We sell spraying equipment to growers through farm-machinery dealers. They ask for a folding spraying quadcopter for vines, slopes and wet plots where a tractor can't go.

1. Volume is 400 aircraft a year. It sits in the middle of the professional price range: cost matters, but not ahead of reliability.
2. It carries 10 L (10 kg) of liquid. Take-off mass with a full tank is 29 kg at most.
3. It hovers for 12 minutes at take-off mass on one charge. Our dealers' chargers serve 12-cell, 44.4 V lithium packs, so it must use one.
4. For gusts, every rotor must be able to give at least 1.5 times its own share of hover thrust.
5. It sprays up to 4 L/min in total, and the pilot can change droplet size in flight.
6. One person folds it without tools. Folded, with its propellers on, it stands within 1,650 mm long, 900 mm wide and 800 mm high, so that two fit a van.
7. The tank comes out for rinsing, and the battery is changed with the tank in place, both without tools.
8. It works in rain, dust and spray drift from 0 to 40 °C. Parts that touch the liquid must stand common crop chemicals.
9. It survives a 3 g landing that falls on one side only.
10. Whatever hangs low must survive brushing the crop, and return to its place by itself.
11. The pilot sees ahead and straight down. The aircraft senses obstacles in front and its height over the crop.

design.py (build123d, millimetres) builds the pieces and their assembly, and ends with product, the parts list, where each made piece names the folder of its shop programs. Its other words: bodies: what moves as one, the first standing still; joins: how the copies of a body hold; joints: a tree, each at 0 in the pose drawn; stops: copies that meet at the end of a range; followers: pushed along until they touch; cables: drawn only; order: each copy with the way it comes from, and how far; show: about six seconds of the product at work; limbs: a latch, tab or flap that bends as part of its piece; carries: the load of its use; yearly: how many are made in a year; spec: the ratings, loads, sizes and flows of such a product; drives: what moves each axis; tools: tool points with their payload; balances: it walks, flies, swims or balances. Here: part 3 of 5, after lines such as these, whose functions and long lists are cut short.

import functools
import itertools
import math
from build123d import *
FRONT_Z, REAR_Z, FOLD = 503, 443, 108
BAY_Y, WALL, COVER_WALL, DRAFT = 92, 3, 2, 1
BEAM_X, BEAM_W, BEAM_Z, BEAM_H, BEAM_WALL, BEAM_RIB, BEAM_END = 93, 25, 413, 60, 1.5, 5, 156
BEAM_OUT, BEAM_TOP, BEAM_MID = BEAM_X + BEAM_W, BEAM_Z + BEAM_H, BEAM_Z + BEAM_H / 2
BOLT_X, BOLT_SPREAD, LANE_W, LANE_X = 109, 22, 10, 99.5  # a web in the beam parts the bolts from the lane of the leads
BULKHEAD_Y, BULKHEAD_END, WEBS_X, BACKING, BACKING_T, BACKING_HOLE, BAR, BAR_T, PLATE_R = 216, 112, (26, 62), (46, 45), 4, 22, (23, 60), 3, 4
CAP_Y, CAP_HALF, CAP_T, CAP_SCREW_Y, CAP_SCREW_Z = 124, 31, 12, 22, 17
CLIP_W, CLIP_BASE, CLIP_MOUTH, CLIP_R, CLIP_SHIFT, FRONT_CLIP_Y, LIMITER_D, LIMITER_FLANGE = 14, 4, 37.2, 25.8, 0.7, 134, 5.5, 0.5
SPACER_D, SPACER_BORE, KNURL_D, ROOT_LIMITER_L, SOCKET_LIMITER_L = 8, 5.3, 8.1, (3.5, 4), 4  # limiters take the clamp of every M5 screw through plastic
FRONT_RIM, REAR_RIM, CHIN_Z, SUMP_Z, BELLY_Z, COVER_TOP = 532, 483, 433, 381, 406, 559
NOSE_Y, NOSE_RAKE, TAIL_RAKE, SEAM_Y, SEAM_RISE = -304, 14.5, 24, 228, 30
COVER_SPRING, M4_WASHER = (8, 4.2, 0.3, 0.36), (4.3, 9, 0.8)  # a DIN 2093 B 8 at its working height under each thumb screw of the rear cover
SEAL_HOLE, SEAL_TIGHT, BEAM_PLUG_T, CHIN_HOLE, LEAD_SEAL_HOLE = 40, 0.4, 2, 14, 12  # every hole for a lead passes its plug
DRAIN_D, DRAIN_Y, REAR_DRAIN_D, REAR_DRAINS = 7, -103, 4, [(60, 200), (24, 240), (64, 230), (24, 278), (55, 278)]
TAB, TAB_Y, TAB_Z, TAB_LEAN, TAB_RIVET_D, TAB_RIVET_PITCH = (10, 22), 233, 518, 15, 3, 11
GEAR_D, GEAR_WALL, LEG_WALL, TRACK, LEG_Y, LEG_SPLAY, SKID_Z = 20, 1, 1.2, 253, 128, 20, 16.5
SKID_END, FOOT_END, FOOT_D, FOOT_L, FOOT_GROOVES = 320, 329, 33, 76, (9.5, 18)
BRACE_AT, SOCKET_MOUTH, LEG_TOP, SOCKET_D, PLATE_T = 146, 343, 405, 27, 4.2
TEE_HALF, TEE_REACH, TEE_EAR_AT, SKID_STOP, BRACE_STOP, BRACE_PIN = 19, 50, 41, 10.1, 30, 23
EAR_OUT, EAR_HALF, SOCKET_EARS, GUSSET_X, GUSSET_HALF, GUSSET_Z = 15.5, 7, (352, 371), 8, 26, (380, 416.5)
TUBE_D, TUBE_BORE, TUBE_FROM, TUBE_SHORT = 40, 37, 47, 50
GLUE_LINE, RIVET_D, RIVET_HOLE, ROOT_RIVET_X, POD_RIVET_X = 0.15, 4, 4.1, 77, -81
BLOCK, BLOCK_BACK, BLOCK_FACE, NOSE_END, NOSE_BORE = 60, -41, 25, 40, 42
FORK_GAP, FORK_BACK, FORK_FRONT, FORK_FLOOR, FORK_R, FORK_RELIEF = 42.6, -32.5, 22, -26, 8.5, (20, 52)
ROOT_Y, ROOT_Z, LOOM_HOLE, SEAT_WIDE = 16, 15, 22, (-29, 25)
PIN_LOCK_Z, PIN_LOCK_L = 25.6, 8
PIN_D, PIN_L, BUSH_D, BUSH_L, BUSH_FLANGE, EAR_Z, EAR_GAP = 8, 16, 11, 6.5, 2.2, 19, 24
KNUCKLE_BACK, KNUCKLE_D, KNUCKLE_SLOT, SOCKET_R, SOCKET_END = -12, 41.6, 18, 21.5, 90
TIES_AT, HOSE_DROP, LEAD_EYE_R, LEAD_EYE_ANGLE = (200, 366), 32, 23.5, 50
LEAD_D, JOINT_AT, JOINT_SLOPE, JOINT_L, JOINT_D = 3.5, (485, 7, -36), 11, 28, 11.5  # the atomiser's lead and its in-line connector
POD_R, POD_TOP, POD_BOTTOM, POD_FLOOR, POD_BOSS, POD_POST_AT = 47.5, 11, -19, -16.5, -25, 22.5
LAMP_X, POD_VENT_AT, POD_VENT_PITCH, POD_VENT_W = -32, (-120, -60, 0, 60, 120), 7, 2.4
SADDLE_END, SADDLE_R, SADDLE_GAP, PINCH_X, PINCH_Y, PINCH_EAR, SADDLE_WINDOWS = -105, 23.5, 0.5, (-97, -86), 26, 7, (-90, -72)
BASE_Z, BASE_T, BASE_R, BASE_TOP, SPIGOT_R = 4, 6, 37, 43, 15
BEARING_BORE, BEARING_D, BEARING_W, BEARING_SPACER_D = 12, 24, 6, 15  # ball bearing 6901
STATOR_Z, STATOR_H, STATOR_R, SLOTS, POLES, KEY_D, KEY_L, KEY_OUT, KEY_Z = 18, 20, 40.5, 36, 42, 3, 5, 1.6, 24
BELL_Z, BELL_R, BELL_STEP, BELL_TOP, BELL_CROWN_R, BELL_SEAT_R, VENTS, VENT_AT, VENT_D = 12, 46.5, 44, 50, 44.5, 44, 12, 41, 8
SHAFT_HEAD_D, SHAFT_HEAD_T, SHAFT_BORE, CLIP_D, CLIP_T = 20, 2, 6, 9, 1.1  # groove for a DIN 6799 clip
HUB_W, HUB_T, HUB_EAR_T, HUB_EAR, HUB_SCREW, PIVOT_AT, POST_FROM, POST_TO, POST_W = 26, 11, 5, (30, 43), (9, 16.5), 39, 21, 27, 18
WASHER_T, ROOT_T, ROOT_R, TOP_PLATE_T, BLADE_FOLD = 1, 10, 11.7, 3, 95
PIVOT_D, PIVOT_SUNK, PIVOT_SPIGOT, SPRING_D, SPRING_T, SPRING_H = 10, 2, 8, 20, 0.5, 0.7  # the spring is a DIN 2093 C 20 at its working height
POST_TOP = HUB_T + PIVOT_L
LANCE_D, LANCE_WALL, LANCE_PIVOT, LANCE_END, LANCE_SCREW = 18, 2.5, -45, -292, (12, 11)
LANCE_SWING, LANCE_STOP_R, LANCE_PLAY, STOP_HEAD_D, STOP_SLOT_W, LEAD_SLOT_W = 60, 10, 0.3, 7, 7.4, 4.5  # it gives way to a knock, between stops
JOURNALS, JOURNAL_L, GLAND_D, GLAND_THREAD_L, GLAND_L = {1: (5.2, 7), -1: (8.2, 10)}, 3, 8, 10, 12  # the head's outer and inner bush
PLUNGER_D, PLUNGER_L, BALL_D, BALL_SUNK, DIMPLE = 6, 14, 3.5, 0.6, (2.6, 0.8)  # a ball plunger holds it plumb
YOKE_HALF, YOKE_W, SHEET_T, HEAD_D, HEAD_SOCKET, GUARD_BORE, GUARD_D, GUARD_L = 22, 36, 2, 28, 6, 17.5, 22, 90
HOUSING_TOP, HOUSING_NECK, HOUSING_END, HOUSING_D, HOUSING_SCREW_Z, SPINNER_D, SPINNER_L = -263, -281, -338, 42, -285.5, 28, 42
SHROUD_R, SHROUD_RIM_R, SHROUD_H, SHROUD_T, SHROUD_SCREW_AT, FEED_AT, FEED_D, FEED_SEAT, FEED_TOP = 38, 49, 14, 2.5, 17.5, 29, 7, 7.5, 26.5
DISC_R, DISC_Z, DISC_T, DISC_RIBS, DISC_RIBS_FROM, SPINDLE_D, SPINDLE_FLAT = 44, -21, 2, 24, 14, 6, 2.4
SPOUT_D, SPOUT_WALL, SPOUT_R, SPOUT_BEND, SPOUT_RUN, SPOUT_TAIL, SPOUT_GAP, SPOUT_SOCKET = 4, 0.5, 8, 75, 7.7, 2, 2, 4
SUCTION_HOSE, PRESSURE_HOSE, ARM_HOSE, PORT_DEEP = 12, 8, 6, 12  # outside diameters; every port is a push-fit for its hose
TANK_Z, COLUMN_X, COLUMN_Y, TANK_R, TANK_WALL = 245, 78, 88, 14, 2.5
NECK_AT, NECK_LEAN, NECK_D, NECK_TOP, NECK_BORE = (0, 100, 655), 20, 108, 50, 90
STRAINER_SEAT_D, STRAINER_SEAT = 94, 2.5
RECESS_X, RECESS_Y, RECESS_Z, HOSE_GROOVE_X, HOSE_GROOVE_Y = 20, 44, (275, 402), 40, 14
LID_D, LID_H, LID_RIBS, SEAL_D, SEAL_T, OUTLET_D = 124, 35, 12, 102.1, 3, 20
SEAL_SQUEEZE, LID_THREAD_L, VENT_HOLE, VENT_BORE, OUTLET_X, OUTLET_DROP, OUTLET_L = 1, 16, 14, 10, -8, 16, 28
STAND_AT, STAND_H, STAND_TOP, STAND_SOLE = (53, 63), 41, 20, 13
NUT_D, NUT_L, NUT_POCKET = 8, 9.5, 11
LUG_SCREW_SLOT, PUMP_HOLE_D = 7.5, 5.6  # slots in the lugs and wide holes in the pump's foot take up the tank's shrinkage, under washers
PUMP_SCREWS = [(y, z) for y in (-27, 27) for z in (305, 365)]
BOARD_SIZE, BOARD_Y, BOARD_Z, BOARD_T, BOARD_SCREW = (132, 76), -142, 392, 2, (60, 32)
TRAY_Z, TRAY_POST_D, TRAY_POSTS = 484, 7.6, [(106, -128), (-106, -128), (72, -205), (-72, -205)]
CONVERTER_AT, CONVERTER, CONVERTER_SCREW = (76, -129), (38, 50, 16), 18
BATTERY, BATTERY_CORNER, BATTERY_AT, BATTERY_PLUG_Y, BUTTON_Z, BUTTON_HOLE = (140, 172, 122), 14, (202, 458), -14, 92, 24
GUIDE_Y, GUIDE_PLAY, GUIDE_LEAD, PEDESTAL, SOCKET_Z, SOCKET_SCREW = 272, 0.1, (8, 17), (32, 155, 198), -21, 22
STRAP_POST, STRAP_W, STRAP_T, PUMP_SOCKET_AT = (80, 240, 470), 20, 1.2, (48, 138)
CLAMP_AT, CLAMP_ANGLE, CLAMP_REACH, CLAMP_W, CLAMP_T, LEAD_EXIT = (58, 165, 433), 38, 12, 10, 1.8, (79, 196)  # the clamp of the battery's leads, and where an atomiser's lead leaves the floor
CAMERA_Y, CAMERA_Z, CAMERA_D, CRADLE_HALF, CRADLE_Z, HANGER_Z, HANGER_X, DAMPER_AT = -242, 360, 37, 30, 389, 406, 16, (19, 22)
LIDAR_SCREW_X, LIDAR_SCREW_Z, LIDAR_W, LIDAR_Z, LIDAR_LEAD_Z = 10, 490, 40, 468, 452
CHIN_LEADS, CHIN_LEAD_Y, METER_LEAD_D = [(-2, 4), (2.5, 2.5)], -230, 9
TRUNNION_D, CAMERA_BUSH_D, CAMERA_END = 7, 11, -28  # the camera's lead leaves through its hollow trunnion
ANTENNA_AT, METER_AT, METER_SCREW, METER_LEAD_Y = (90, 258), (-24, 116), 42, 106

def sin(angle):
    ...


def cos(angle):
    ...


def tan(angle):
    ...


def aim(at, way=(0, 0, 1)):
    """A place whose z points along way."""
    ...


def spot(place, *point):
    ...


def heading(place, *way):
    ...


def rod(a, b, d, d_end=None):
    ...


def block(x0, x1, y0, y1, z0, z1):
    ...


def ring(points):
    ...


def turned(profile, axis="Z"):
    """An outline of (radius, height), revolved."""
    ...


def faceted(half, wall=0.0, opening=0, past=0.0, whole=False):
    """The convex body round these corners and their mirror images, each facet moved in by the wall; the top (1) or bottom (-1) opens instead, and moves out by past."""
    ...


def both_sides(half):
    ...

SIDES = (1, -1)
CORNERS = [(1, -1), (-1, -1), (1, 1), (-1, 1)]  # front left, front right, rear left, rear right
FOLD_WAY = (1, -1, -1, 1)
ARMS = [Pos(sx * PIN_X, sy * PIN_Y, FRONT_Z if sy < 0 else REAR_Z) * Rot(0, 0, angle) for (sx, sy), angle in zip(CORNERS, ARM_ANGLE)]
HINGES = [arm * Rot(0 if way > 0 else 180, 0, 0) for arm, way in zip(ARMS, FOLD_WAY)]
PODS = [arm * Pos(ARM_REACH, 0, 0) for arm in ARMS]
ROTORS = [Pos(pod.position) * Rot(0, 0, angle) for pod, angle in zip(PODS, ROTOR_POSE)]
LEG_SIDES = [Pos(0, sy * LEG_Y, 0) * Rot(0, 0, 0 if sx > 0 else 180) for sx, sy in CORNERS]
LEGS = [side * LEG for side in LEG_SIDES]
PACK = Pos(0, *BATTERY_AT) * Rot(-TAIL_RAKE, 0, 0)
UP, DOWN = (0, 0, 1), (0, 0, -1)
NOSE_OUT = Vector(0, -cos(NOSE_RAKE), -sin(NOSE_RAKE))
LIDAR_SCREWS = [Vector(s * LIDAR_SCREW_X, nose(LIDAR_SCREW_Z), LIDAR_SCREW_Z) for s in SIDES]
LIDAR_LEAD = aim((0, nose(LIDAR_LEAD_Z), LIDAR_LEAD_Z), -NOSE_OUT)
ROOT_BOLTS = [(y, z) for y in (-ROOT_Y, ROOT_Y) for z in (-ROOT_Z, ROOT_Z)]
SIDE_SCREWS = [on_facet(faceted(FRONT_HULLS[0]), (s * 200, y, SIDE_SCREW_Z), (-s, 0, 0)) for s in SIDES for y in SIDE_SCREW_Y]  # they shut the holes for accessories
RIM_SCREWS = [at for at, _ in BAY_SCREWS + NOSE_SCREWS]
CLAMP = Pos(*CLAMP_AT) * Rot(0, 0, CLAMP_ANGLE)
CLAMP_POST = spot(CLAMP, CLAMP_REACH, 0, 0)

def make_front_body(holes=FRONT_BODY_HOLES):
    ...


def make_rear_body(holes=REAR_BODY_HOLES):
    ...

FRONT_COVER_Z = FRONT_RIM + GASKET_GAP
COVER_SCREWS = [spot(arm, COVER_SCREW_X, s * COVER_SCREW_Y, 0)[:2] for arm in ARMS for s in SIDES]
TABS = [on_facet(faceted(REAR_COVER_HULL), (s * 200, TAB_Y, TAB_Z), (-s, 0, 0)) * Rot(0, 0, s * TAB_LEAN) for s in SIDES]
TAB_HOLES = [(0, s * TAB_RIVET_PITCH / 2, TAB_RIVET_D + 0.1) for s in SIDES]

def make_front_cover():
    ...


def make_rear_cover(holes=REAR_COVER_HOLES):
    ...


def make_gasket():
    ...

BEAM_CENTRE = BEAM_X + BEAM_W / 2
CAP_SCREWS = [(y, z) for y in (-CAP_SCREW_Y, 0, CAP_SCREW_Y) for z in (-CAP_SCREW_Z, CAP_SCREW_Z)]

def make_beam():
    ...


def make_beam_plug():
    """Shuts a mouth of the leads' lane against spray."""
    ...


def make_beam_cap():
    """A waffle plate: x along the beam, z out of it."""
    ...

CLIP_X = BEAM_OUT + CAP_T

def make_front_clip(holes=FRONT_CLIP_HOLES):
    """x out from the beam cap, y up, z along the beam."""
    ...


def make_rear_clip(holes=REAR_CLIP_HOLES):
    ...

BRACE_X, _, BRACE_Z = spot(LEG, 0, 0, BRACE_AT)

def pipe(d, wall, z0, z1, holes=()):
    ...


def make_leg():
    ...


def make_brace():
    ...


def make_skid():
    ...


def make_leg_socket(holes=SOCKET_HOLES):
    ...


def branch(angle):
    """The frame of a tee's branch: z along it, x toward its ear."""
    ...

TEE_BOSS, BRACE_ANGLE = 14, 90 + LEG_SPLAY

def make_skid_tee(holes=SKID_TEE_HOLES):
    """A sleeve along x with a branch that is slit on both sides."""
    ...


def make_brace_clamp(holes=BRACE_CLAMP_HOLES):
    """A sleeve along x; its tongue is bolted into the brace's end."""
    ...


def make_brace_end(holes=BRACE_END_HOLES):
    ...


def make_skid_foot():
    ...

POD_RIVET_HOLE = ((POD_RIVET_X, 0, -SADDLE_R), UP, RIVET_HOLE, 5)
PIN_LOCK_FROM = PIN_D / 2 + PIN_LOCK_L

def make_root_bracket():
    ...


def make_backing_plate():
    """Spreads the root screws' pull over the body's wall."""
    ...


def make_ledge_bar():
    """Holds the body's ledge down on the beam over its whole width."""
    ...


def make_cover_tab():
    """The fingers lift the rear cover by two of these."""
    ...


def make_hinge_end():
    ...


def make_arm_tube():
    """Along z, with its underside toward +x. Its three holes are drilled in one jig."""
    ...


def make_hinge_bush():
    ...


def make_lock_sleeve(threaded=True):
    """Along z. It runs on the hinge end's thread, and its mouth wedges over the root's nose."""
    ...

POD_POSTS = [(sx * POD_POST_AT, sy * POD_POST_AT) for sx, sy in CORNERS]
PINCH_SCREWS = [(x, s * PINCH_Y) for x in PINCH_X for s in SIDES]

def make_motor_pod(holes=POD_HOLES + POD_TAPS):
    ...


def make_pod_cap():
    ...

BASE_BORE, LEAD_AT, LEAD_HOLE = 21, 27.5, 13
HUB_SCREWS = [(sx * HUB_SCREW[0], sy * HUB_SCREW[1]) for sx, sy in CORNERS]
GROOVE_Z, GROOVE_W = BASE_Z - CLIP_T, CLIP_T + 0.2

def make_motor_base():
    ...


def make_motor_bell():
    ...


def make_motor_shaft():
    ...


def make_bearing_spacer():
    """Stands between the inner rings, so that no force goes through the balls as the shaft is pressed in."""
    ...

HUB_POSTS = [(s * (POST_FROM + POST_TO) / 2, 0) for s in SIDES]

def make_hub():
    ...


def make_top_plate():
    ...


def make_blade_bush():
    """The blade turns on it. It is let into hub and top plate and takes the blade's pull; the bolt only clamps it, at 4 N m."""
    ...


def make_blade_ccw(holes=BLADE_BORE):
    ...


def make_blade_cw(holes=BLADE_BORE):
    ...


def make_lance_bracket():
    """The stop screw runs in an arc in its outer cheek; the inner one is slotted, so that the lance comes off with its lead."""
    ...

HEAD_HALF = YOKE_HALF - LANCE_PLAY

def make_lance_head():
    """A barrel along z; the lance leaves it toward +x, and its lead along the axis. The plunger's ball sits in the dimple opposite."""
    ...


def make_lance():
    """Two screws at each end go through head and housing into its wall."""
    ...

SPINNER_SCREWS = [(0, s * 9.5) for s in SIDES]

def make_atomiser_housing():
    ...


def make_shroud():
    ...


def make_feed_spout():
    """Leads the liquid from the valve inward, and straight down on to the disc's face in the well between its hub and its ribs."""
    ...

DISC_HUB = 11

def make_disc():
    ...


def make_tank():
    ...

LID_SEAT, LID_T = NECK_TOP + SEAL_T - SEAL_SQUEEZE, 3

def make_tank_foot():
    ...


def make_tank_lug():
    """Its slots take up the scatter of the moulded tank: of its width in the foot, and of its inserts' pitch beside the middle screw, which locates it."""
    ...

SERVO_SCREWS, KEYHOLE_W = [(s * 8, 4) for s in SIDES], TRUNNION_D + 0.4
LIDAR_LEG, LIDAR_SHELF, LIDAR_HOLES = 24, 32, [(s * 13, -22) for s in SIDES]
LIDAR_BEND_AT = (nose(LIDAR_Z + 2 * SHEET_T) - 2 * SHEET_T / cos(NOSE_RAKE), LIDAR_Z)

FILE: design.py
def make_lidar_bracket():
    """A shelf toward -y, and a leg that leans forward with the nose."""
    t, centre = SHEET_T, Vector(0, 2 * SHEET_T)
    out, along = Vector(cos(NOSE_RAKE), sin(NOSE_RAKE)), Vector(-sin(NOSE_RAKE), cos(NOSE_RAKE))
    middle = Vector(cos(NOSE_RAKE / 2 - 45), sin(NOSE_RAKE / 2 - 45))
    with BuildPart() as bracket:
        with BuildSketch(Plane.YZ):
            with BuildLine():
                Polyline((0, t), (-LIDAR_SHELF, t), (-LIDAR_SHELF, 0), (0, 0))
                ThreePointArc((0, 0), centre + middle * 2 * t, centre + out * 2 * t)
                Polyline(centre + out * 2 * t, centre + out * 2 * t + along * LIDAR_LEG, centre + out * t + along * LIDAR_LEG, centre + out * t)
                ThreePointArc(centre + out * t, centre + middle * t, (0, t))
            make_face()
        extrude(amount=LIDAR_W / 2, both=True)
        with Locations(*[(x, y, t) for x, y in LIDAR_HOLES]):
            Hole(1.7, t)
        shift = Vector(0, *LIDAR_BEND_AT)
        add([rod(p - shift, p - shift + NOSE_OUT * t, 3.4) for p in LIDAR_SCREWS], mode=Mode.SUBTRACT)
    return bracket.part


def make_power_board():
    with BuildPart() as board:
        with BuildSketch():
            RectangleRounded(*BOARD_SIZE, 3)
            with GridLocations(2 * BOARD_SCREW[0], 2 * BOARD_SCREW[1], 2, 2):
                Circle(1.6, mode=Mode.SUBTRACT)
        extrude(amount=BOARD_T)
    return board.part


# ---------------------------------------------------------------- standard and bought parts
def hexagon(across, z0, z1):
    return Solid.extrude(Face(ring([(across / 2 / cos(30) * cos(a), across / 2 / cos(30) * sin(a), z0) for a in range(0, 360, 60)])), (0, 0, z1 - z0))


def make_cap_screw(d, length):
    head, key = {3: (5.5, 2.5), 4: (7, 3), 5: (8.5, 4)}[d]
    return turned([(0, -length), (0.38 * d, -length), (d / 2, 0.12 * d - length), (d / 2, 0), (head / 2, 0), (head / 2, 0.9 * d), (head / 2 - 0.08 * d, d), (0, d)]) - hexagon(key, 0.45 * d, d)


def make_button_screw(d, length):
    r, h = {3: 5.7, 4: 7.6, 5: 9.5, 6: 10.5}[d] / 2, 0.55 * d
    return turned([(0, -length), (0.38 * d, -length), (d / 2, 0.12 * d - length), (d / 2, 0), (r, 0), (r, 0.15 * h), (0.85 * r, 0.5 * h), (0.45 * r, h), (0, h)]) - hexagon({3: 2, 4: 2.5, 5: 3, 6: 4}[d], 0.4 * h, h)


def make_set_screw(d, length):
    return rod((0, 0, -length), (0, 0, 0), d) - hexagon(d / 2, -d / 2, 0)


def make_tapping_screw(d, length):
    return turned([(0, -length), (0.1 * d, -length), (d / 2, 0.8 * d - length), (d / 2, 0), (0.95 * d, 0), (0.95 * d, 0.48 * d), (0.62 * d, 0.83 * d), (0, 0.83 * d)])


def make_thumb_screw(d, length):
    return turned([(0, -length), (d / 2, -length), (d / 2, 0), (d, 0), (d, 1.4 * d), (2 * d, 1.4 * d), (2 * d, 2.3 * d), (0, 2.3 * d)])


def make_lock_nut(d):
    across, high, top = {3: (5.5, 2.4, 4), 5: (8, 4.7, 6.2)}[d]
    return hexagon(across, 0, high) + rod((0, 0, high), (0, 0, top), across - 0.4, across - 1.3) - rod((0, 0, 0), (0, 0, top), d)


def make_washer(bore, d, t):
    return pipe(d, (d - bore) / 2, 0, t)


def make_insert(d, length):
    return pipe(d + 1, 0.5, -length, 0)


def make_blind_insert():
    return turned([(2, 0), (NUT_D / 2, 0), (NUT_D / 2, -NUT_L), (0, -NUT_L), (0, 1 - NUT_L), (2, 1 - NUT_L)])


def make_pin(d, length):
    return turned([(0, 0), (0.4 * d, 0), (d / 2, 0.1 * d), (d / 2, length - 0.1 * d), (0.4 * d, length), (0, length)])


def make_rivet(d, grip):
    """A blind rivet as set, with its head on z = 0."""
    r = d / 2
    return turned([(0.9, 0.3 * d), (0.6 * d, 0.27 * d), (d - 0.2, 0.3), (d - 0.2, 0), (r, 0), (r, -grip), (r + 0.8, -grip), (r + 0.8, -grip - 1.2), (r - 0.2, -grip - 2.5), (0, -grip - 2.5), (0, 0), (0.9, 0)])


def make_disc_spring(d, bore, t, high):
    return turned([(bore / 2, 0), (d / 2, high - t), (d / 2, high), (bore / 2, t)])


def make_limiter():
    return turned([(2.1, 0), (LIMITER_D / 2, 0), (LIMITER_D / 2, CLIP_BASE), (4.5, CLIP_BASE), (4.5, CLIP_BASE + LIMITER_FLANGE), (2.1, CLIP_BASE + LIMITER_FLANGE)])


COVER_POST_L = REAR_RIM - REAR_Z - BLOCK / 2


def make_cover_post():
    return hexagon(7, 0, COVER_POST_L) + rod((0, 0, 0), (0, 0, -6), 3) - rod((0, 0, COVER_POST_L), (0, 0, COVER_POST_L - 7), 4)


def make_inner_ring():
    return pipe(15.8, 1.9, 0, BEARING_W)


def make_outer_ring():
    return turned([(7.95, 0.3), (10.3, 0.3), (10.3, 0), (BEARING_D / 2, 0), (BEARING_D / 2, BEARING_W), (10.3, BEARING_W), (10.3, BEARING_W - 0.3), (7.95, BEARING_W - 0.3)])


def make_e_clip():
    return pipe(18.5, (18.5 - CLIP_D) / 2, 0, CLIP_T) - block(0, 10, -3.8, 3.8, -1, 2)


def make_stator():
    """36 wound teeth on a spider with a keyway."""
    top = STATOR_Z + STATOR_H
    with BuildPart() as stator:
        add(turned([(SPIGOT_R + 0.03, STATOR_Z), (18, STATOR_Z), (18, 26), (27, 26), (27, STATOR_Z), (31, STATOR_Z), (31, top), (27, top), (27, 30), (18, 30), (18, top), (SPIGOT_R + 0.03, top)]))
        add(block(-KEY_D / 2 - 0.03, KEY_D / 2 + 0.03, 0, SPIGOT_R + KEY_OUT + 0.1, STATOR_Z, top), mode=Mode.SUBTRACT)
        with PolarLocations(0, SLOTS):
            add(block(30, 38.6, -2.3, 2.3, STATOR_Z - 2.5, top + 2.5) + block(38.6, STATOR_R - 0.1, -2.7, 2.7, STATOR_Z, top))
    return stator.part


def make_magnet_ring():
    with BuildPart() as magnets:
        add(pipe(2 * BELL_SEAT_R, 1.2, STATOR_Z - 1, STATOR_Z + STATOR_H + 1))
        with PolarLocations(0, POLES):
            add(block(STATOR_R + 0.5, BELL_SEAT_R - 1, -2.5, 2.5, STATOR_Z, STATOR_Z + STATOR_H))
    return magnets.part


def make_case(long, wide, high, r=3):
    """A cased or potted module that stands on z = 0."""
    with BuildPart() as case:
        with BuildSketch():
            RectangleRounded(long, wide, r)
        extrude(amount=high)
        chamfer(case.edges().group_by(Axis.Z)[-1], min(1.5, high / 4))
    return case.part


def tapped(solid, holes):
    """A bought unit with its holes (mouth, way, diameter, depth)."""
    return solid.cut(*[rod(at, Vector(at) + Vector(way) * depth, d) for at, way, d, depth in holes])


def make_grommet(hole, wall, bore=None):
    """A snap-in cable bush for a hole in a wall from z = 0 to wall."""
    r, inner = hole / 2, (bore or hole - 2) / 2
    return turned([(inner, -1), (r + 1, -1), (r + 1, 0), (r, 0), (r, wall), (r + 0.4, wall), (r - 0.4, wall + 1.5), (inner, wall + 1.5)])


def make_lead_seal(hole, leads):
    """A slit rubber grommet in a body's wall that grips its leads (x, diameter)."""
    r = hole / 2
    plug_ = turned([(0, -1), (r + 1, -1), (r + 1, 0), (r, 0), (r, WALL), (r + 0.6, WALL), (r - 0.4, WALL + 1.5), (0, WALL + 1.5)])
    return plug_.cut(*[rod((x, 0, -1), (x, 0, WALL + 2), d) for x, d in leads])


# The leads in each side beam: their diameter and their height
LEADS = {1: {"antenna": (2.5, 457.6), "atomiser": (LEAD_D, 454.4), "motor": (8, 448.4), "plus": (6.5, 440.9), "minus": (6.5, 434.2), "pump": (3, 429.2)},
         -1: {"antenna": (2.5, 455), "meter": (3, 451), "atomiser": (LEAD_D, 446.5), "motor": (8, 439)}}
SEAL_CROSSING = [(83.7, 138.6), (92.5, 133), (98, 125)]

def make_beam_seal(side, end):
    """It lines the hole through body and beam, and its slit membrane grips each lead."""
    r, flange, before, after = SEAL_HOLE / 2, -WALL - 0.6, *SEAL_CROSSING[::2]
    lining = [(r - 1.5, flange - 1.5), (r + 2, flange - 1.5), (r + 2, flange), (r + SEAL_TIGHT, flange), (r + SEAL_TIGHT, BEAM_WALL), (r + 1, BEAM_WALL), (r - 0.4, BEAM_WALL + 1.2), (r - 1.5, BEAM_WALL + 1.2)]
    way = Vector(side * (after[0] - before[0]), end * (after[1] - before[1])).normalized() * 8
    with BuildPart() as seal:
        add(turned([(h, side * x) for h, x in [(0, -1.5), (r - 1.5, -1.5), *lining, (r - 1.5, 0.5), (0, 0.5)]], "X"))
        for d, z in LEADS[side].values():
            at = Vector(side * (SEAL_CROSSING[1][0] - BEAM_X), end * (SEAL_CROSSING[1][1] - LEG_Y), z - BEAM_MID)
            add(rod(at - way, at + way, d), mode=Mode.SUBTRACT)
    return seal.part


PAIR_D, PAIR_PITCH = LEADS[1]["plus"][0], LEADS[1]["plus"][1] - LEADS[1]["minus"][1]
CLAMPED = {"minus": CLAMP_T + PAIR_D / 2, "plus": CLAMP_T + PAIR_D / 2 + PAIR_PITCH}


def make_lead_clamp():
    """A cushioned P-clip that holds plus above minus; its band and its cushion are drawn as one."""
    with BuildPart() as clamp:
        add(block(0, CLAMP_REACH + CLAMP_W / 2, -CLAMP_W / 2, CLAMP_W / 2, 0, CLAMP_T))
        for d, mode in ((PAIR_D + 2 * CLAMP_T, Mode.ADD), (PAIR_D, Mode.SUBTRACT)):
            with BuildSketch(Plane.XZ):
                with Locations((0, sum(CLAMPED.values()) / 2)):
                    SlotCenterToCenter(PAIR_PITCH, d, rotation=90)
            extrude(amount=CLAMP_W / 2, both=True, mode=mode)
        add(rod((CLAMP_REACH, 0, 0), (CLAMP_REACH, 0, CLAMP_T), 4.5), mode=Mode.SUBTRACT)
    return clamp.part


def make_drain_valve():
    r = DRAIN_D / 2
    return turned([(0.3, -8), (1, -8), (r, -1.5), (r + 1.5, -1.5), (r + 1.5, 0), (r, 0), (r, WALL), (r + 0.5, WALL), (r - 0.5, WALL + 0.6), (r - 1, WALL + 0.6), (r - 1, -1.5)])


def make_controller():
    return pipe(78, 34, 0, 9).cut(block(-50, -22, -50, 50, 0, 10), *[rod((x, y, 0), (x, y, 10), 11) for x, y in POD_POSTS])


LEAD_EYE = (LEAD_EYE_R * sin(LEAD_EYE_ANGLE), -LEAD_EYE_R * cos(LEAD_EYE_ANGLE))


def make_hose_tie():
    """One eye for the hose, and one behind it for the atomiser's lead."""
    band = pipe(TUBE_D + 3, 1.5, -3.5, 3.5) + block(-3, 3, 4 - HOSE_DROP, -TUBE_D / 2 - 0.5, -3.5, 3.5) + pipe(LEAD_D + 2.6, 1.3, -3.5, 3.5).moved(Pos(*LEAD_EYE, 0))
    return band + pipe(ARM_HOSE + 6, 2.5, -3.5, 3.5).moved(Pos(0, -HOSE_DROP, 0))


JOINT_THREAD, JOINT_SCREWED = 8, 7
JOINT_TAIL = [(4.5, JOINT_L - 15), (3.6, JOINT_L - 12), (2.4, JOINT_L), (LEAD_D / 2, JOINT_L)]


def make_lead_socket():
    """Half of the in-line connector."""
    return turned([(LEAD_D / 2, JOINT_SCREWED), (JOINT_THREAD / 2, JOINT_SCREWED), (JOINT_THREAD / 2, 0), (JOINT_D / 2, 0), (JOINT_D / 2, -2), (4.5, -2), *[(r, -z) for r, z in JOINT_TAIL]])


def make_lead_plug():
    return turned([(LEAD_D / 2, JOINT_SCREWED + 1), (JOINT_THREAD / 2, JOINT_SCREWED + 1), (JOINT_THREAD / 2, 0), (JOINT_D / 2, 0), (JOINT_D / 2, JOINT_SCREWED + 2), (4.5, JOINT_SCREWED + 2), *JOINT_TAIL])


def make_gland():
    body = rod((0, 0, -GLAND_THREAD_L), (0, 0, 0), GLAND_D) + hexagon(11, 0, 3) + rod((0, 0, 3), (0, 0, GLAND_L - 3), 10) + rod((0, 0, GLAND_L - 3), (0, 0, GLAND_L), 10, 6)
    return body - rod((0, 0, -GLAND_THREAD_L), (0, 0, GLAND_L), LEAD_D)


PLUNGER_NOSE, BALL_Z = LANCE_PIVOT + HEAD_D / 2 + LANCE_PLAY, LANCE_PIVOT + HEAD_D / 2 - BALL_SUNK + BALL_D / 2


def make_plunger():
    """Its nose is on z = 0."""
    return rod((0, 0, 0), (0, 0, PLUNGER_L), PLUNGER_D) - rod((0, 0, 0), (0, 0, 6), BALL_D + 0.1) - hexagon(3, PLUNGER_L - 3, PLUNGER_L)


def make_plunger_ball():
    return Solid.make_sphere(BALL_D / 2)


SPINNER_TAPS = [((x, y, 0), UP, 3, 6) for x, y in SPINNER_SCREWS]
SPINDLE_END = DISC_Z + DISC_T + 0.5
SPINDLE_TAPS = [((0, 0, SPINDLE_END), UP, 3, 8)]


def make_spinner():
    return tapped(rod((0, 0, 0), (0, 0, SPINNER_L), SPINNER_D), SPINNER_TAPS + [((0, 0, 0), UP, SPINDLE_D + 0.1, 20)])


def make_spindle():
    return tapped(rod((0, 0, SPINDLE_END), (0, 0, 19.9), SPINDLE_D) - block(SPINDLE_FLAT, 5, -5, 5, SPINDLE_END, DISC_Z + DISC_HUB + 1), SPINDLE_TAPS)


def make_feed_valve():
    r, hose, spout = FEED_D / 2, ARM_HOSE / 2 + 0.05, SPOUT_D / 2 - 0.05
    return turned([(spout, -5), (r - 0.6, -5), (r + 0.3, -SHROUD_T), (r, -SHROUD_T), (r, 0), (6, 0), (6, 7), (5, 9), (5, FEED_TOP), (hose, FEED_TOP), (hose, FEED_TOP - PORT_DEEP), (1.5, FEED_TOP - PORT_DEEP), (1.5, SPOUT_SOCKET), (spout, SPOUT_SOCKET)])


PUMP_X, SUCTION_AT, PRESSURE_AT = RECESS_X + 30, (56, 0, 277), (60, 31, 341)  # both ports lie within the recess
PUMP_HOLES = [((RECESS_X, y, z), (1, 0, 0), PUMP_HOLE_D, 3) for y, z in PUMP_SCREWS]


def make_pump():
    with BuildPart() as pump:
        add([block(RECESS_X, RECESS_X + 3, -33, 33, 297, 373), block(RECESS_X + 3, PUMP_X + 22, -21, 21, 290, 325), rod((PUMP_X, 0, 325), (PUMP_X, 0, 385), 44), block(RECESS_X + 3, PUMP_X, -10, 10, 325, 370)])
        x, y, z = PRESSURE_AT
        add([rod(SUCTION_AT, (*SUCTION_AT[:2], 290), SUCTION_HOSE + 6), rod((x, 20, z - 22), (x, y, z - 22), 10), rod((x, y, z - 28), PRESSURE_AT, PRESSURE_HOSE + 6)])
        add(rod((PUMP_X, 0, 345), (PUMP_X, 0, 385), 8.1), mode=Mode.SUBTRACT)
    return tapped(pump.part, [*PUMP_HOLES, (SUCTION_AT, UP, SUCTION_HOSE + 0.1, PORT_DEEP), (PRESSURE_AT, DOWN, PRESSURE_HOSE + 0.1, PORT_DEEP)])


def make_pump_rotor():
    return rod((PUMP_X, 0, 345.1), (PUMP_X, 0, 386), 8) + rod((PUMP_X, 0, 385.5), (PUMP_X, 0, 392), 40)


def make_outlet():
    """An elbow whose strainer draws at the floor."""
    z = -OUTLET_DROP
    body = turned([(0, z - 9), (9.5, z - 9), (9.5, -6), (15, -6), (15, 0), (OUTLET_D / 2, 0), (OUTLET_D / 2, 10), (8, 12), (0, 12)]) + rod((0, 0, z), (OUTLET_L, 0, z), SUCTION_HOSE + 5)
    return body.cut(rod((0, 0, z - 5), (0, 0, 10), 9), rod((0, 0, z), (OUTLET_L, 0, z), 8), rod((OUTLET_L - PORT_DEEP, 0, z), (OUTLET_L, 0, z), SUCTION_HOSE + 0.1), rod((-11, 0, 6), (11, 0, 6), 7))


def make_strainer():
    seat, rim = NECK_TOP - STRAINER_SEAT, STRAINER_SEAT_D / 2 - 0.3
    basket = turned([(0, -36), (36, -36), (NECK_BORE / 2 - 0.5, seat), (rim, seat), (rim, seat + 1), (NECK_BORE / 2 - 1.3, seat + 1), (35.3, -35.2), (0, -35.2)])
    return basket.cut(*[rod((x, y, -37), (x, y, -34), 12) for x, y in [(0, 0)] + [(20 * cos(a), 20 * sin(a)) for a in range(0, 360, 60)]])


def make_vent():
    r, bore = VENT_HOLE / 2, VENT_BORE / 2
    return turned([(bore, -6), (r - 0.4, -6), (r + 0.4, -LID_T), (r, -LID_T), (r, 0), (r + 3, 0), (r + 3, 2), (r + 1, 3), (bore, 3)])


METER_TAPS = [((s * METER_SCREW, -8, 0), DOWN, 4, 9) for s in SIDES]
METER_IN, METER_OUTS = (64, 0, -14), [(x, 30, -14) for x in (44, 4)]


def make_flow_meter():
    with BuildPart() as meter:
        add(make_case(100, 36, 28).moved(Rot(180, 0, 0)))
        add([rod(METER_IN, (50, *METER_IN[1:]), PRESSURE_HOSE + 6), *[rod((x, 18, z), (x, y, z), ARM_HOSE + 5) for x, y, z in METER_OUTS]])
    return tapped(meter.part, [*METER_TAPS, (METER_IN, (-1, 0, 0), PRESSURE_HOSE + 0.1, PORT_DEEP), *[(at, (0, -1, 0), ARM_HOSE + 0.1, PORT_DEEP) for at in METER_OUTS]])


def make_pump_socket():
    return hexagon(16, -2, 0) + rod((0, 0, -12), (0, 0, 12), 12)


def make_pump_plug():
    return turned([(0, -38), (4, -38), (6.5, -28), (6.5, -15), (7.5, -15), (7.5, -4), (6, -4), (6, -13), (0, -13)])


CONVERTER_TAPS = [((0, s * CONVERTER_SCREW, 0), UP, 3, 6) for s in SIDES]
SOCKET_TAPS = [((s * SOCKET_SCREW, 0, 0), UP, 4, 8) for s in SIDES]
SOCKET_NOSE, CONTACT_X, CONTACT_D, CONTACT_L = (14, 7, 14), 6, 5, 10


def make_battery_socket():
    """Its tapered nose finds the pack from 4 mm off, and floats to meet it; two sprung contacts grip the pack's terminals."""
    x, y, high = SOCKET_NOSE
    nose_ = faceted([(x - less, s * (y - less), z - SOCKET_Z) for less, z in ((0, -2), (0, high - 7), (4, high)) for s in SIDES])
    contacts = [rod((s * CONTACT_X, 0, high - SOCKET_Z), (s * CONTACT_X, 0, high - SOCKET_Z + CONTACT_L), CONTACT_D) for s in SIDES]
    return tapped(make_case(60, 26, -SOCKET_Z - 1) + nose_ + contacts, SOCKET_TAPS)


def make_battery():
    (wide, long, high), (x, y, deep) = BATTERY, SOCKET_NOSE
    with BuildPart() as pack:
        with BuildSketch() as plan:
            Rectangle(wide, long)
            chamfer(plan.vertices(), BATTERY_CORNER)
        extrude(amount=high)
        chamfer(pack.edges().group_by(Axis.Z)[-1], 3)
        add([block(-9, 9, -70, 14, high + 16, high + 21), *[block(-9, 9, at, at + 7, high, high + 16) for at in (-70, 7)]])  # the handle
        add(rod((0, long / 2, BUTTON_Z), (0, long / 2 + 3, BUTTON_Z), 16))
        add(block(-x - 0.2, x + 0.2, BATTERY_PLUG_Y - y - 0.2, BATTERY_PLUG_Y + y + 0.2, 0, deep + 0.5), mode=Mode.SUBTRACT)
        add([rod((s * CONTACT_X, BATTERY_PLUG_Y, deep), (s * CONTACT_X, BATTERY_PLUG_Y, deep + CONTACT_L + 1), CONTACT_D) for s in SIDES], mode=Mode.SUBTRACT)
    return pack.part


def make_battery_strap():
    """In the battery's frame. Its ends stay screwed to the posts, and it parts at the buckle."""
    half, high, (x, y, z), t = BATTERY[0] / 2, BATTERY[2], STRAP_POST, STRAP_T
    _, middle, low = spot(PACK.inverse(), 0, y, z)
    with BuildPart() as strap:
        with BuildSketch(Plane.XZ.offset(-middle)):
            Polygon(*both_sides([(half + t, low - 8), (half + t, high - 2.5), (half - 2.5, high + t)]), align=None)
            Polygon(*both_sides([(half, low - 8), (half, high - 3), (half - 3, high)]), align=None, mode=Mode.SUBTRACT)
        extrude(amount=STRAP_W / 2, both=True)
        add(block(-100, 100, 100, 400, 300, z).moved(PACK.inverse()), mode=Mode.SUBTRACT)
        add([(block(s * half, s * (x + 7), y - STRAP_W / 2, y + STRAP_W / 2, z, z + t) - rod((s * x, y, z), (s * x, y, z + t), 4.5)).moved(PACK.inverse()) for s in SIDES])
        add(make_case(50, STRAP_W + 6, 9).moved(Pos(0, middle, high)))
    return strap.part


def make_whip_antenna(lean):
    """On an SMA bulkhead; its flexible whip leans forward and inward from a sprung neck, and returns there after a knock."""
    neck = Vector(0, 0, -30)
    tip = neck + Vector(0, -sin(lean), -cos(lean)) * 135
    return rod((0, 0, 8), (0, 0, 0), 6) + rod((0, 0, 0), neck, 10) + Solid.make_sphere(5.5).moved(Pos(neck)) + rod(neck, tip, 7, 4)


def make_thin_nut(d, across, high):
    return hexagon(across, 0, high) - rod((0, 0, 0), (0, 0, high), d)


def make_puck():
    return turned([(0, -10), (6, -10), (6, 0), (23, 0), (23, 8), (20, 13), (14, 15), (0, 15)])


LIDAR_TAPS = [((x, y + 20, 0), DOWN, 3, 7) for x, y in LIDAR_HOLES]


def make_lidar():
    with BuildPart() as lidar:
        add(make_case(38, 28, 40, 5).moved(Rot(180, 0, 0)))
        add([rod((s * 8, -13, -24), (s * 8, -15, -24), 13) for s in SIDES], mode=Mode.SUBTRACT)
        add([rod((s * 8, 0, -39), (s * 8, 0, -41), 13) for s in SIDES], mode=Mode.SUBTRACT)  # a second pair of lenses measures the height over the crop
    return tapped(lidar.part, LIDAR_TAPS)


STANDOFF_L, DAMPER_L = CHIN_Z - HANGER_Z - SHEET_T, HANGER_Z - CRADLE_Z - SHEET_T
DAMPER_TAPS = [((0, 0, 0), UP, 3, 5), ((0, 0, DAMPER_L), DOWN, 3, 5)]
SERVO_X = 16
SERVO_TAPS = [((CRADLE_HALF, y, z), (-1, 0, 0), 3, 6) for y, z in SERVO_SCREWS]
TRUNNION_END = -CRADLE_HALF - SHEET_T - 2


def make_damper():
    return tapped(turned([(0, 0), (5, 0), (5, 2), (6, 4.5), (4.5, DAMPER_L / 2), (6, DAMPER_L - 4.5), (5, DAMPER_L - 2), (5, DAMPER_L), (0, DAMPER_L)]), DAMPER_TAPS)


def make_servo():
    return tapped(block(SERVO_X, CRADLE_HALF, -12, 12, -10, 24), SERVO_TAPS + [((SERVO_X, 0, 0), (1, 0, 0), 6.1, 6)])


def make_servo_output():
    return rod((SERVO_X - 7, 0, 0), (SERVO_X + 5.9, 0, 0), 6) - block(SERVO_X - 8, SERVO_X - 0.5, -4, 4, 2.4, 4)


def make_camera():
    left, right, r = CAMERA_END, SERVO_X - 1, CAMERA_D / 2
    with BuildPart() as camera:
        add(turned([(0, TRUNNION_END), (TRUNNION_D / 2, TRUNNION_END), (TRUNNION_D / 2, left), (r - 3, left), (r, left + 3), (r, right - 3), (r - 3, right), (0, right)], "X"))
        add([rod((0, 0, 0), (0, -22, 0), 16), rod((-19, 0, 0), (-19, -20, 0), 11)])
        add([rod((0, -21, 0), (0, -22, 0), 11), rod((SERVO_X - 7, 0, 0), (right, 0, 0), 5.95) - block(0, 20, -4, 4, 2.4, 4), rod((TRUNNION_END, 0, 0), (left, 0, 0), CHIN_LEADS[0][1])], mode=Mode.SUBTRACT)
    return camera.part


# ---------------------------------------------------------------- places
def unit(a, b):
    return tuple((Vector(b) - Vector(a)).normalized())


ALONG_ARM = Rot(0, 90, 0)
FLIP = Rot(180, 0, 0)
REAR_PODS = PODS[2:]
ATOMISERS = [pod * Pos(0, 0, HOUSING_END) for pod in REAR_PODS]
BEHIND = [-way for way in FOLD_WAY[2:]]  # the side of a rear arm that faces aft
LANCE_AXES = [{s: pod * aim((s * HEAD_HALF, 0, LANCE_PIVOT), (s, 0, 0)) for s in SIDES} for pod in REAR_PODS]
LEAD_JOINTS = [arm * aim((JOINT_AT[0], s * JOINT_AT[1], JOINT_AT[2]), (1, -s * tan(JOINT_SLOPE), -tan(JOINT_SLOPE))) for arm, s in zip(ARMS[2:], BEHIND)]
BEAMS = [Pos(s * BEAM_CENTRE, 0, BEAM_MID) * Rot(0, 0 if s > 0 else 180, 0) for s in SIDES]
BEAM_CAPS = [Plane((sx * BEAM_OUT, sy * CAP_Y, BEAM_MID), x_dir=(0, 1, 0), z_dir=(sx, 0, 0)).location for sx, sy in CORNERS]
FRONT_CLIPS = [Plane((s * CLIP_X, -FRONT_CLIP_Y, BEAM_MID), x_dir=(s, 0, 0), z_dir=(0, -1, 0)).location for s in SIDES]
REAR_CLIPS = [Plane((s * CLIP_X, CAP_Y, BEAM_MID), x_dir=(s, 0, 0), z_dir=(0, -s, 0)).location for s in SIDES]
SKIDS = [Plane((s * TRACK, 0, SKID_Z), x_dir=(s * cos(LEG_SPLAY), 0, sin(LEG_SPLAY)), z_dir=(0, 1, 0)).location for s in SIDES]
SKID_TEES = [Plane(leg.position, x_dir=(0, -sy, 0), z_dir=Vector(0, -sy, 0).cross(Vector(heading(leg, 0, 0, 1)))).location for leg, (sx, sy) in zip(LEGS, CORNERS)]
BRACE_CLAMPS = [Plane(spot(leg, 0, 0, BRACE_AT), x_dir=heading(leg, 0, 0, -1), z_dir=(0, sx, 0)).location for leg, (sx, sy) in zip(LEGS, CORNERS)]
SKID_FEET = [aim((sx * TRACK, sy * FOOT_END, SKID_Z), (0, sy, 0)) for sx, sy in CORNERS]
PINCHES = [leg * aim((EAR_OUT, 0, z), (0, 1, 0)) for leg in LEGS for z in SOCKET_EARS]
PINCHES += [place * branch(angle) * aim((s * EAR_OUT, 0, TEE_EAR_AT), (0, 1, 0)) for places, angle in ((SKID_TEES, 90), (BRACE_CLAMPS, BRACE_ANGLE)) for place in places for s in SIDES]
BRACE_ENDS = [place * branch(BRACE_ANGLE) for place in BRACE_CLAMPS]
TEE_BOLTS = [leg * aim((0, 0, 0), (1, 0, 0)) for leg in LEGS] + [aim(spot(end, 0, 0, BRACE_PIN), (0, sy, 0)) for end, (_, sy) in zip(BRACE_ENDS, CORNERS)]
FRAME_BOLTS = [(sx * BOLT_X, sy * LEG_Y + dy) for sx, sy in CORNERS for dy in (-BOLT_SPREAD, BOLT_SPREAD)]
PLATE_UNDER = BEAM_Z - PLATE_T + 0.28 * BOLT_SPREAD / 29 - 0.02
CAP_PLACES = [(sx, sy * CAP_Y + y, BEAM_MID + z) for sx, sy in CORNERS for y, z in CAP_SCREWS if y or sy > 0]
CLIP_COLUMNS = (-CAP_Y - CAP_SCREW_Y, CAP_Y)
CAP_SCREW_PLACES = [aim((s * CLIP_X, y, z), (s, 0, 0)) for s, y, z in CAP_PLACES if y not in CLIP_COLUMNS]
CLIP_SCREW_PLACES = [aim((s * CLIP_X, y, z), (s, 0, 0)) for s, y, z in CAP_PLACES if y in CLIP_COLUMNS]


def inner_wall(k, y, z, off=0.0):
    """A point so far off the inside of the body's wall behind a root bracket, and the wall's lean."""
    top, lean = (FRONT_RIM - FRONT_Z, 0.8 / (FRONT_RIM - BEAM_TOP)) if k < 2 else (REAR_RIM - REAR_Z, 0.9 / (REAR_RIM - BELLY_Z))
    return ARMS[k] * Pos(BLOCK_BACK - 0.4 - WALL - off - lean * (top - z), y, z), math.degrees(math.atan(lean))


BACKINGS = [place * Rot(0, lean - 90, 0) for place, lean in (inner_wall(k, 0, 0) for k in range(4))]
ROOT_SCREWS = [inner_wall(k, y, z, BACKING_T + 0.03)[0] * Rot(0, -90, 0) for k in range(4) for y, z in ROOT_BOLTS]
STANDS = [Pos(sx * STAND_AT[0], sy * STAND_AT[1], TANK_Z) * Rot(0, 0, angle) for (sx, sy), angle in zip(CORNERS, (-90, 180, 0, 90))]
LUGS = [Rot(0, 0, angle) * Pos(COLUMN_X, 0, BEAM_TOP) for angle in (0, 180)]
CAMERA = Pos(0, CAMERA_Y, CAMERA_Z)
LIDAR_BRACKET = Pos(0, *LIDAR_BEND_AT)
ANTENNAS = [Pos(s * ANTENNA_AT[0], ANTENNA_AT[1], BELLY_Z) * Rot(0, 0, -s * 48) for s in SIDES]
TRAY_TOP, PAD_T = TRAY_Z + SHEET_T, 4
METER = Pos(*METER_AT, BEAM_Z)
BATTERY_SOCKET = PACK * Pos(0, BATTERY_PLUG_Y, SOCKET_Z)
PUMP_SOCKET = Pos(*PUMP_SOCKET_AT, BEAM_Z)
ROOT_LIMITERS = [[arm * aim((BLOCK_BACK, y, z), (-1, 0, 0)) for arm in ARMS for y in (-ROOT_Y, ROOT_Y)] for z in (ROOT_Z, -ROOT_Z)]
ROOT_RIVETS = [arm * aim((ROOT_RIVET_X, s * SOCKET_R, 0), (0, s, 0)) for arm in ARMS for s in SIDES]
ROOT_GRIP, POD_GRIP = (r - TUBE_BORE / 2 + 0.25 for r in (SOCKET_R, SADDLE_R))
RTK_AT, RADIO_AT = (-31, -187), (31, -192)

if __name__ == "__main__":
    front_body, rear_body, front_cover, rear_cover, gasket = make_front_body(), make_rear_body(), make_front_cover(), make_rear_cover(), make_gasket()
    beam, beam_cap, front_clip, rear_clip = make_beam(), make_beam_cap(), make_front_clip(), make_rear_clip()
    leg, brace, skid, leg_socket, skid_tee, brace_clamp, skid_foot = make_leg(), make_brace(), make_skid(), make_leg_socket(), make_skid_tee(), make_brace_clamp(), make_skid_foot()
    brace_end = make_brace_end()
    root_bracket, hinge_end, hinge_bush, lock_sleeve = make_root_bracket(), make_hinge_end(), make_hinge_bush(), make_lock_sleeve()
    arm_tube, bearing_spacer, disc_spring, beam_plug, cover_tab = make_arm_tube(), make_bearing_spacer(), make_disc_spring(SPRING_D, PIVOT_D + 0.2, SPRING_T, SPRING_H), make_beam_plug(), make_cover_tab()
    motor_pod, pod_cap, motor_base, motor_bell, motor_shaft = make_motor_pod(), make_pod_cap(), make_motor_base(), make_motor_bell(), make_motor_shaft()
    stator, magnet_ring, inner_ring, outer_ring, e_clip = make_stator(), make_magnet_ring(), make_inner_ring(), make_outer_ring(), make_e_clip()
    hub, top_plate, blade_ccw, blade_cw = make_hub(), make_top_plate(), make_blade_ccw(), make_blade_cw()
    lance_bracket, lance_head, lance, atomiser_housing, shroud, disc = make_lance_bracket(), make_lance_head(), make_lance(), make_atomiser_housing(), make_shroud(), make_disc()
    tank, tank_foot, tank_lug = make_tank(), make_tank_foot(), make_tank_lug()
    controller, lamp, hose_tie, lead_socket, lead_plug = make_controller(), make_case(15, 44, 11, 6), make_hose_tie(), make_lead_socket(), make_lead_plug()
    gland, plunger, plunger_ball, floor_seal, cover_spring = make_gland(), make_plunger(), make_plunger_ball(), make_lead_seal(LEAD_SEAL_HOLE, [(0, LEAD_D)]), make_disc_spring(*COVER_SPRING)
    spinner, spindle, feed_valve, feed_spout, damper, puck, antenna = make_spinner(), make_spindle(), make_feed_valve(), make_feed_spout(), make_damper(), make_puck(), make_whip_antenna(35)
    cap_screw, button_screw, lock_nut, washer, insert, rivet = (functools.cache(f) for f in (make_cap_screw, make_button_screw, make_lock_nut, make_washer, make_insert, make_rivet))
    pin, key, blind_insert, standoff = make_pin(PIN_D, PIN_L), make_pin(KEY_D, KEY_L), make_blind_insert(), make_thin_nut(4, 8, STANDOFF_L)
    backing_plate, ledge_bar, blade_bush, limiter, cover_post = make_backing_plate(), make_ledge_bar(), make_blade_bush(), make_limiter(), make_cover_post()
    assembly = Compound(children=[
        Location() * front_body,  # Front body-1
        Location() * rear_body,  # Rear body-1
        Location() * front_cover,  # Front cover-1
        Location() * rear_cover,  # Rear cover-1
        Pos(0, 0, FRONT_RIM) * gasket,  # Cover gasket-1
        *[place * beam for place in BEAMS],  # Side beam
        *[place * Plane.XZ.offset(at).location * beam_plug for place in BEAMS for at in (BEAM_END - BEAM_PLUG_T, -BEAM_END)],  # Beam plug
        Pos(BEAM_X, -LEG_Y, BEAM_MID) * make_beam_seal(1, -1),  # Left beam seal-1
        Pos(-BEAM_X, -LEG_Y, BEAM_MID) * make_beam_seal(-1, -1),  # Right beam seal-1
        Pos(BEAM_X, LEG_Y, BEAM_MID) * make_beam_seal(1, 1),  # Left rear seal-1
        Pos(-BEAM_X, LEG_Y, BEAM_MID) * make_beam_seal(-1, 1),  # Right rear seal-1
        Pos(0, CHIN_LEAD_Y, CHIN_Z) * make_lead_seal(CHIN_HOLE, CHIN_LEADS),  # Chin seal-1
        LIDAR_LEAD * make_lead_seal(LEAD_SEAL_HOLE, [(0, 3)]),  # Nose seal-1
        *[Pos(s * LEAD_EXIT[0], LEAD_EXIT[1], BELLY_Z) * floor_seal for s in SIDES],  # Floor seal
        CLAMP * make_lead_clamp(),  # Lead clamp-1
        Pos(*CLAMP_POST) * insert(4, 8),  # Clamp insert-1
        Pos(*CLAMP_POST) * Pos(0, 0, CLAMP_T) * button_screw(4, 8),  # Clamp screw-1
        Pos(0, DRAIN_Y, SUMP_Z) * make_drain_valve(),  # Drain valve-1
        *[place * button_screw(3, 10) for place in SIDE_SCREWS],  # Side screw
        *[place * FLIP * Pos(0, 0, WALL) * lock_nut(3) for place in SIDE_SCREWS],  # Side nut
        *[place * cover_tab for place in TABS],  # Cover tab
        *[place * Pos(x, y, SHEET_T) * rivet(TAB_RIVET_D, SHEET_T + COVER_WALL) for place in TABS for x, y, _ in TAB_HOLES],  # Tab rivet
        *[place * beam_cap for place in BEAM_CAPS],  # Beam cap
        *[place * front_clip for place in FRONT_CLIPS],  # Front clip
        *[place * rear_clip for place in REAR_CLIPS],  # Rear clip

        *[place * button_screw(4, 18) for place in CAP_SCREW_PLACES],  # Cap screw
        *[place * limiter for place in CLIP_SCREW_PLACES],  # Clip limiter
        *[place * Pos(0, 0, CLIP_BASE + LIMITER_FLANGE) * button_screw(4, 22) for place in CLIP_SCREW_PLACES],  # Clip screw
        *[aim((x, y, PLATE_UNDER - 1), DOWN) * cap_screw(5, 80) for x, y in FRAME_BOLTS],  # Frame bolt
        *[Pos(x, y, PLATE_UNDER - 1) * washer(5.3, 10, 1) for x, y in FRAME_BOLTS],  # Frame washer
        *[Pos(x, y, BEAM_Z - SOCKET_LIMITER_L) * washer(SPACER_BORE, KNURL_D, SOCKET_LIMITER_L) for x, y in FRAME_BOLTS],  # Socket limiter
        *[Pos(x, y, BEAM_TOP) * washer(SPACER_BORE, KNURL_D, WALL) for x, y in FRAME_BOLTS],  # Ledge limiter
        *[side * Pos(BOLT_X, 0, BEAM_TOP + WALL) * ledge_bar for side in LEG_SIDES],  # Ledge bar
        *[Pos(x, y, BEAM_TOP + WALL + BAR_T) * lock_nut(5) for x, y in FRAME_BOLTS],  # Frame nut
        *[Pos(x, y, FRONT_COVER_Z + COVER_WALL) * button_screw(3, 10) for x, y in COVER_SCREWS[:4] + RIM_SCREWS],  # Front cover screw
        *[Pos(x, y, FRONT_RIM) * insert(3, 6) for x, y in RIM_SCREWS],  # Rim insert
        *[Pos(x, y, REAR_Z + BLOCK / 2) * cover_post for x, y in COVER_SCREWS[4:]],  # Cover post
        *[Pos(x, y, REAR_RIM + COVER_WALL) * washer(*M4_WASHER) for x, y in COVER_SCREWS[4:]],  # Cover washer
        *[Pos(x, y, REAR_RIM + COVER_WALL + M4_WASHER[2] + COVER_SPRING[3]) * FLIP * cover_spring for x, y in COVER_SCREWS[4:]],  # Cover spring
        *[Pos(x, y, REAR_RIM + COVER_WALL + M4_WASHER[2] + COVER_SPRING[3]) * make_thumb_screw(4, 8) for x, y in COVER_SCREWS[4:]],  # Cover thumb screw
        *[place * leg_socket for place in LEG_SIDES],  # Leg socket
        *[place * leg for place in LEGS],  # Leg
        *[aim((0, s * LEG_Y, BRACE_Z), (1, 0, 0)) * brace for s in (-1, 1)],  # Brace
        *[place * brace_clamp for place in BRACE_CLAMPS],  # Brace clamp
        *[place * brace_end for place in BRACE_ENDS],  # Brace end
        *[place * skid for place in SKIDS],  # Skid
        *[place * skid_tee for place in SKID_TEES],  # Skid tee
        *[place * skid_foot for place in SKID_FEET],  # Skid foot
        *[place * Pos(0, 0, EAR_HALF) * cap_screw(3, 20) for place in PINCHES],  # Pinch screw
        *[place * FLIP * Pos(0, 0, EAR_HALF) * lock_nut(3) for place in PINCHES],  # Pinch nut
        *[place * Pos(0, 0, TEE_BOSS) * cap_screw(3, 35) for place in TEE_BOLTS],  # Tee bolt
        *[place * FLIP * Pos(0, 0, TEE_BOSS) * lock_nut(3) for place in TEE_BOLTS],  # Tee nut
        *[place * aim((TEE_BOSS, 0, BRACE_AT), (1, 0, 0)) * make_tapping_screw(2.9, 9.5) for place in LEGS],  # Brace screw
        *[place * root_bracket for place in HINGES],  # Root bracket
        *[arm * aim((FORK_BACK, 0, 0), (-1, 0, 0)) * make_grommet(LOOM_HOLE, FORK_BACK - BLOCK_BACK) for arm in ARMS],  # Fork grommet
        *[place * backing_plate for place in BACKINGS],  # Backing plate
        *[place * Pos(0, 0, BACKING_T) * FLIP * make_grommet(BACKING_HOLE, BACKING_T, LEADS[1]["motor"][0]) for place in BACKINGS[:2]],  # Root seal
        *[place * Pos(0, 0, BACKING_T) * FLIP * make_grommet(BACKING_HOLE, BACKING_T) for place in BACKINGS[2:]],  # Root grommet
        *[place * washer(SPACER_BORE, KNURL_D, ROOT_LIMITER_L[0]) for place in ROOT_LIMITERS[0]],  # Upper root limiter
        *[place * washer(SPACER_BORE, KNURL_D, ROOT_LIMITER_L[1]) for place in ROOT_LIMITERS[1]],  # Lower root limiter
        *[place * button_screw(5, 16) for place in ROOT_SCREWS],  # Root screw
        *[arm * side * Pos(0, 0, BLOCK / 2 - PIN_L) * pin for arm in ARMS for side in (Location(), FLIP)],  # Hinge pin
        *[place * aim((0, PIN_LOCK_FROM, s * PIN_LOCK_Z), (0, 1, 0)) * make_set_screw(4, PIN_LOCK_L) for place in HINGES for s in SIDES],  # Pin set screw
        *[arm * side * Pos(0, 0, EAR_Z) * hinge_bush for arm in ARMS for side in (Location(), FLIP)],  # Hinge bush
        *[arm * hinge_end for arm in ARMS],  # Hinge end
        *[arm * ALONG_ARM * Pos(0, 0, KNUCKLE_SLOT) * make_grommet(EAR_GAP - 1, 3.5) for arm in ARMS],  # Hinge grommet
        *[arm * ALONG_ARM * lock_sleeve for arm in ARMS],  # Lock sleeve
        *[arm * ALONG_ARM * arm_tube for arm in ARMS],  # Arm tube
        *[place * rivet(RIVET_D, ROOT_GRIP) for place in ROOT_RIVETS],  # Root rivet
        *[pod * aim(POD_RIVET_HOLE[0], DOWN) * rivet(RIVET_D, POD_GRIP) for pod in PODS],  # Pod rivet
        *[place * lead_socket for place in LEAD_JOINTS],  # Atomiser socket
        *[place * lead_plug for place in LEAD_JOINTS],  # Atomiser plug
        *[arm * Plane((x, 0, 0), x_dir=(0, s, 0), z_dir=(s, 0, 0)).location * hose_tie for arm, s in zip(ARMS[2:], BEHIND) for x in TIES_AT],  # Hose tie
        *[pod * motor_pod for pod in PODS],  # Motor pod
        *[pod * pod_cap for pod in PODS],  # Pod cap
        *[pod * Pos(x, y, SADDLE_GAP + 5) * cap_screw(4, 12) for pod in PODS for x, y in PINCH_SCREWS],  # Pod screw
        *[pod * Pos(0, 0, POD_FLOOR) * controller for pod in PODS],  # Speed controller
        *[pod * Pos(LAMP_X, 0, POD_BOTTOM) * FLIP * lamp for pod in PODS],  # Lamp
        *[pod * motor_base for pod in PODS],  # Motor base
        *[pod * Pos(x, y, POD_BOTTOM) * FLIP * button_screw(4, 30) for pod in PODS for x, y in POD_POSTS],  # Base screw
        *[pod * Pos(LEAD_AT, 0, BASE_Z) * make_grommet(LEAD_HOLE, BASE_T) for pod in PODS],  # Base grommet
        *[pod * aim((0, SPIGOT_R + KEY_OUT, KEY_Z), (0, -1, 0)) * key for pod in PODS],  # Stator key
        *[pod * stator for pod in PODS],  # Stator
        *[pod * Pos(0, 0, z) * outer_ring for pod in PODS for z in (BASE_Z, BASE_TOP - BEARING_W)],  # Bearing outer
        *[rotor * Pos(0, 0, z) * inner_ring for rotor in ROTORS for z in (BASE_Z, BASE_TOP - BEARING_W)],  # Bearing inner
        *[rotor * Pos(0, 0, BASE_Z + BEARING_W) * bearing_spacer for rotor in ROTORS],  # Bearing spacer
        *[rotor * motor_shaft for rotor in ROTORS],  # Motor shaft
        *[rotor * Pos(0, 0, BASE_TOP) * washer(12.1, 18, BELL_STEP - BASE_TOP) for rotor in ROTORS],  # Shim
        *[rotor * Pos(0, 0, GROOVE_Z) * e_clip for rotor in ROTORS],  # Circlip
        *[rotor * motor_bell for rotor in ROTORS],  # Motor bell
        *[rotor * magnet_ring for rotor in ROTORS],  # Magnet ring
        *[rotor * Pos(0, 0, BELL_TOP) * hub for rotor in ROTORS],  # Hub
        *[rotor * Pos(x, y, BELL_TOP + HUB_EAR_T) * cap_screw(3, 10) for rotor in ROTORS for x, y in HUB_SCREWS],  # Hub screw
        *[rotor * Pos(0, 0, BELL_TOP + POST_TOP) * top_plate for rotor in ROTORS],  # Top plate
        *[rotor * Pos(x, y, BELL_TOP + POST_TOP + TOP_PLATE_T) * cap_screw(3, 8) for rotor in ROTORS for x, y in HUB_POSTS],  # Top plate screw
